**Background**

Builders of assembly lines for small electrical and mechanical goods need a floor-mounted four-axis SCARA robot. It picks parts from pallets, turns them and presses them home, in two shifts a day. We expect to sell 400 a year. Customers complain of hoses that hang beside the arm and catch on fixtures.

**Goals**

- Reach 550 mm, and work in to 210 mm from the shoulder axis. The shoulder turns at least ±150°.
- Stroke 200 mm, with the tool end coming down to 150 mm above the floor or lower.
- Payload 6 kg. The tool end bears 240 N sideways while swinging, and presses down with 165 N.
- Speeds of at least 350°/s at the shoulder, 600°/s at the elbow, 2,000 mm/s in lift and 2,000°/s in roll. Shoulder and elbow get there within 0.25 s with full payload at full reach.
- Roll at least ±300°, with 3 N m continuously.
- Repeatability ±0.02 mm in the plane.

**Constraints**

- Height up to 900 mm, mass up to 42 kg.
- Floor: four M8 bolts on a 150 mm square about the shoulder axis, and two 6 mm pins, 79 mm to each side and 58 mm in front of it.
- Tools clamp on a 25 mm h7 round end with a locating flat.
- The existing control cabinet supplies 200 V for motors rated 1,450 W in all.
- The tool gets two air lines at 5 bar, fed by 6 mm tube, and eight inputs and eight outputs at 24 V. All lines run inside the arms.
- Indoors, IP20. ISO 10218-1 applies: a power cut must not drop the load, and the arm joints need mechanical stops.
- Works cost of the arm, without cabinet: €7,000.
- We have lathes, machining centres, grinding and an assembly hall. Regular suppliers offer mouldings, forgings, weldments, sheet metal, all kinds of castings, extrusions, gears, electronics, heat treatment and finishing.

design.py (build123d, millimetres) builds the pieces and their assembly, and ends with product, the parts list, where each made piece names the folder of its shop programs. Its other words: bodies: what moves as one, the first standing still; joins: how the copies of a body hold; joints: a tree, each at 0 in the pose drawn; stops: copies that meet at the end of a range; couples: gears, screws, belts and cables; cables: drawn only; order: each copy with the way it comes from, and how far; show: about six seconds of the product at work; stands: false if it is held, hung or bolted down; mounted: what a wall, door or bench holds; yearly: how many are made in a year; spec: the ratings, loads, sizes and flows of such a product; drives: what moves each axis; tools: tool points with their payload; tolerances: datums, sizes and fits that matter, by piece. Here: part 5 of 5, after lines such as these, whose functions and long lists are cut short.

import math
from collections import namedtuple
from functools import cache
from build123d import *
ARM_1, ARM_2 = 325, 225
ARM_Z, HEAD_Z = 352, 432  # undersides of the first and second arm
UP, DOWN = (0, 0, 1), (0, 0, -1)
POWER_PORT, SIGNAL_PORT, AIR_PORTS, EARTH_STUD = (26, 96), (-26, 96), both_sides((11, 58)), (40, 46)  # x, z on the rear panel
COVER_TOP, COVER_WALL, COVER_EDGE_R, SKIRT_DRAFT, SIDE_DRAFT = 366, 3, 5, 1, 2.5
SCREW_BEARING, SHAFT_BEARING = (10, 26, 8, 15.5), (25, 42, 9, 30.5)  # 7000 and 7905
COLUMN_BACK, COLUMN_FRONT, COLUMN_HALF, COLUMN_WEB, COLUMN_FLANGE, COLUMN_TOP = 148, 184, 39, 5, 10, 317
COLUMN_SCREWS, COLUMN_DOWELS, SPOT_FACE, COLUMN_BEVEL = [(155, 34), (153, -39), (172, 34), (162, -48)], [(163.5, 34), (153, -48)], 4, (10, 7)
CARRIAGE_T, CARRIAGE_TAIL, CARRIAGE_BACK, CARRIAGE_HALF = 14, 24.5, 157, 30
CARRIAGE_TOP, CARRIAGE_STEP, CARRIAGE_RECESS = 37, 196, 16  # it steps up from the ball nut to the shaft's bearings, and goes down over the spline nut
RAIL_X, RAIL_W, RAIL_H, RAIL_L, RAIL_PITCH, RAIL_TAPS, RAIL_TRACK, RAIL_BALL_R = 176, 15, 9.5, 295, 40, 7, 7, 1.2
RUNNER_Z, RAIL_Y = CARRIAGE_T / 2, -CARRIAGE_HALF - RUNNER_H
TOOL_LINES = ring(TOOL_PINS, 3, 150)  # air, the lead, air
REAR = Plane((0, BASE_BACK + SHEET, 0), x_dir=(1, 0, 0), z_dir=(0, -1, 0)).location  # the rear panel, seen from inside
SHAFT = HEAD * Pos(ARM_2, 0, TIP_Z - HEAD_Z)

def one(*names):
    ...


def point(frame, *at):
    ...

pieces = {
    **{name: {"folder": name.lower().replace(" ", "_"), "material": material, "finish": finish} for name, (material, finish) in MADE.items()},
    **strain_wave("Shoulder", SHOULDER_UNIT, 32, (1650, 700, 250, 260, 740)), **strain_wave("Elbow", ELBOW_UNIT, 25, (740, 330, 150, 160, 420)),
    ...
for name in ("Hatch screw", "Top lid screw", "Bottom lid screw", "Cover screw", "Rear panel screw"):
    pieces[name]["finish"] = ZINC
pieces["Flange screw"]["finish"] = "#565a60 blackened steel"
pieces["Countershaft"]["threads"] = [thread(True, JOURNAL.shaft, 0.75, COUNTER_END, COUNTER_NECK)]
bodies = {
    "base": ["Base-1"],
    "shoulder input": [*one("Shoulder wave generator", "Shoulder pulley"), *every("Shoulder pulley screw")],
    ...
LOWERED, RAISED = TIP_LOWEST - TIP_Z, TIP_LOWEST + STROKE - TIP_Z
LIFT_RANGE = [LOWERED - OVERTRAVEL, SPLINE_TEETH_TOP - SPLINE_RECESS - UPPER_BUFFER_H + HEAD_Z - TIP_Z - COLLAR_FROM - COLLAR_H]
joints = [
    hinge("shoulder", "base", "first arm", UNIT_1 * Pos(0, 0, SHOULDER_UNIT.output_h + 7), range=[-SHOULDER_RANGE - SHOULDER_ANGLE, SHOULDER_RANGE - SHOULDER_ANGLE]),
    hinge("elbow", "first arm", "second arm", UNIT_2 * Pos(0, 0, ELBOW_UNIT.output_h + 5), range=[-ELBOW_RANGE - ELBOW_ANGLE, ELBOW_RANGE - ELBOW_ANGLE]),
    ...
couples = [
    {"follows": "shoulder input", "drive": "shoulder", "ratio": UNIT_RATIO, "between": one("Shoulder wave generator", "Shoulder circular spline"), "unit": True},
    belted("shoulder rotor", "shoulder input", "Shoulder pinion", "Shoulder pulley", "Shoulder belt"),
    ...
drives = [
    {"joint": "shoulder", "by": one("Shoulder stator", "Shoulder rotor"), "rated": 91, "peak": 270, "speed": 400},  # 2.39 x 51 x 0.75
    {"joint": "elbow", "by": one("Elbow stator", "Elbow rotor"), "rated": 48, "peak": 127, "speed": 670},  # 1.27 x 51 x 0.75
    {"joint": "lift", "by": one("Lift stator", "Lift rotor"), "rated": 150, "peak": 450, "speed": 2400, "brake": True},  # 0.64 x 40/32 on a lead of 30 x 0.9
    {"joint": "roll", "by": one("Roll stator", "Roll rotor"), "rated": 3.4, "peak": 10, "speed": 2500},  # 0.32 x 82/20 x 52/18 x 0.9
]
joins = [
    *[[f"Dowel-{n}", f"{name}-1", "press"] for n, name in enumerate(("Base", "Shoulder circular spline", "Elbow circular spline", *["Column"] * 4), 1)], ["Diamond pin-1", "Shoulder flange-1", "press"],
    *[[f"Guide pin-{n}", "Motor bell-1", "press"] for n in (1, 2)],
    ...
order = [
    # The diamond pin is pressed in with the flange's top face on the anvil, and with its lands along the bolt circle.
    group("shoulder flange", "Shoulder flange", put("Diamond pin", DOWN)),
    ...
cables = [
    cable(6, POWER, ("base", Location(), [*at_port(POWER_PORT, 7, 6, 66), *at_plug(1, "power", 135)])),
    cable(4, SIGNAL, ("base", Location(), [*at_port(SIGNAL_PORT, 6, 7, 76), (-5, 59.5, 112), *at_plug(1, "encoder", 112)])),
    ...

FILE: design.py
product = {
    "name": "Four-axis SCARA robot, 550 mm reach",
    "yearly": 400,
    "pieces": pieces, "bodies": bodies, "joins": joins, "joints": joints, "couples": couples, "drives": drives, "cables": cables, "order": order,
    "stops": [{"joint": "lift", "at": LIFT_RANGE[0], "between": one("Carriage", "Lift buffer")}, {"joint": "lift", "at": LIFT_RANGE[1], "between": one("Stop collar", "Upper buffer")}],
    "tools": [{"on": "Spline shaft-1", "at": point(SHAFT), "payload_kg": 6}],
    # The rail is set at assembly along the arm; across it, these two seats keep it in line with the shaft.
    "tolerances": {"Column": {"datums": [[COLUMN_BACK + COLUMN_WEB / 2, 0, 0], *[[x, y, 3] for x, y in COLUMN_DOWELS[::-1]]], "features": [{"at": [RAIL_X, RAIL_Y, RAIL_PITCH], "place": 0.02}]},
                   "Carriage": {"datums": [[CARRIAGE_STEP + 2, 0, CARRIAGE_TOP], [ARM_2, 0, CARRIAGE_TOP - SHAFT_BEARING[2]]], "features": [{"at": [RAIL_X, -CARRIAGE_HALF, RUNNER_Z], "place": 0.02}]}},
    "stands": False, "mounted": ["Base-1"],
    "show": [{"move": {"lift": RAISED}, "seconds": 0.5}, {"move": {"shoulder": -30, "elbow": 20, "roll": -90}, "seconds": 0.8}, {"move": {"lift": LOWERED}, "seconds": 0.5}, {"move": {"lift": RAISED}, "seconds": 0.5},
             {"move": {"shoulder": 145, "elbow": -130, "roll": 280}, "seconds": 1.5}, {"move": {"lift": LOWERED}, "seconds": 0.5}, {"move": {"lift": RAISED}, "seconds": 0.5},
             {"move": {"shoulder": 0, "elbow": 0, "roll": 0}, "seconds": 1.2}, {"move": {"lift": 0}, "seconds": 0.4}],
    "spec": {"grams": 37000, "volts": 200, "watts": 1450, "ip": 20, "size": [None, None, HEAD_Z + COVER_TOP], "mates": [["Base-1", "holes 150"]],
             "flows": [{"of": "air", "bar": 5, "bore": 2.5, "in": point(REAR, *inlet, -8), "out": point(SHAFT, *outlet, 14)} for inlet, outlet in zip(AIR_PORTS, TOOL_LINES[::2])],
             # The greatest push, and the payload swung at 4 g.
             "loads": [{"on": "Spline shaft-1", "newtons": force, "way": list(way), "at": point(SHAFT)} for force, way in ((165, UP), (240, (1, 0, 0)))]},
}
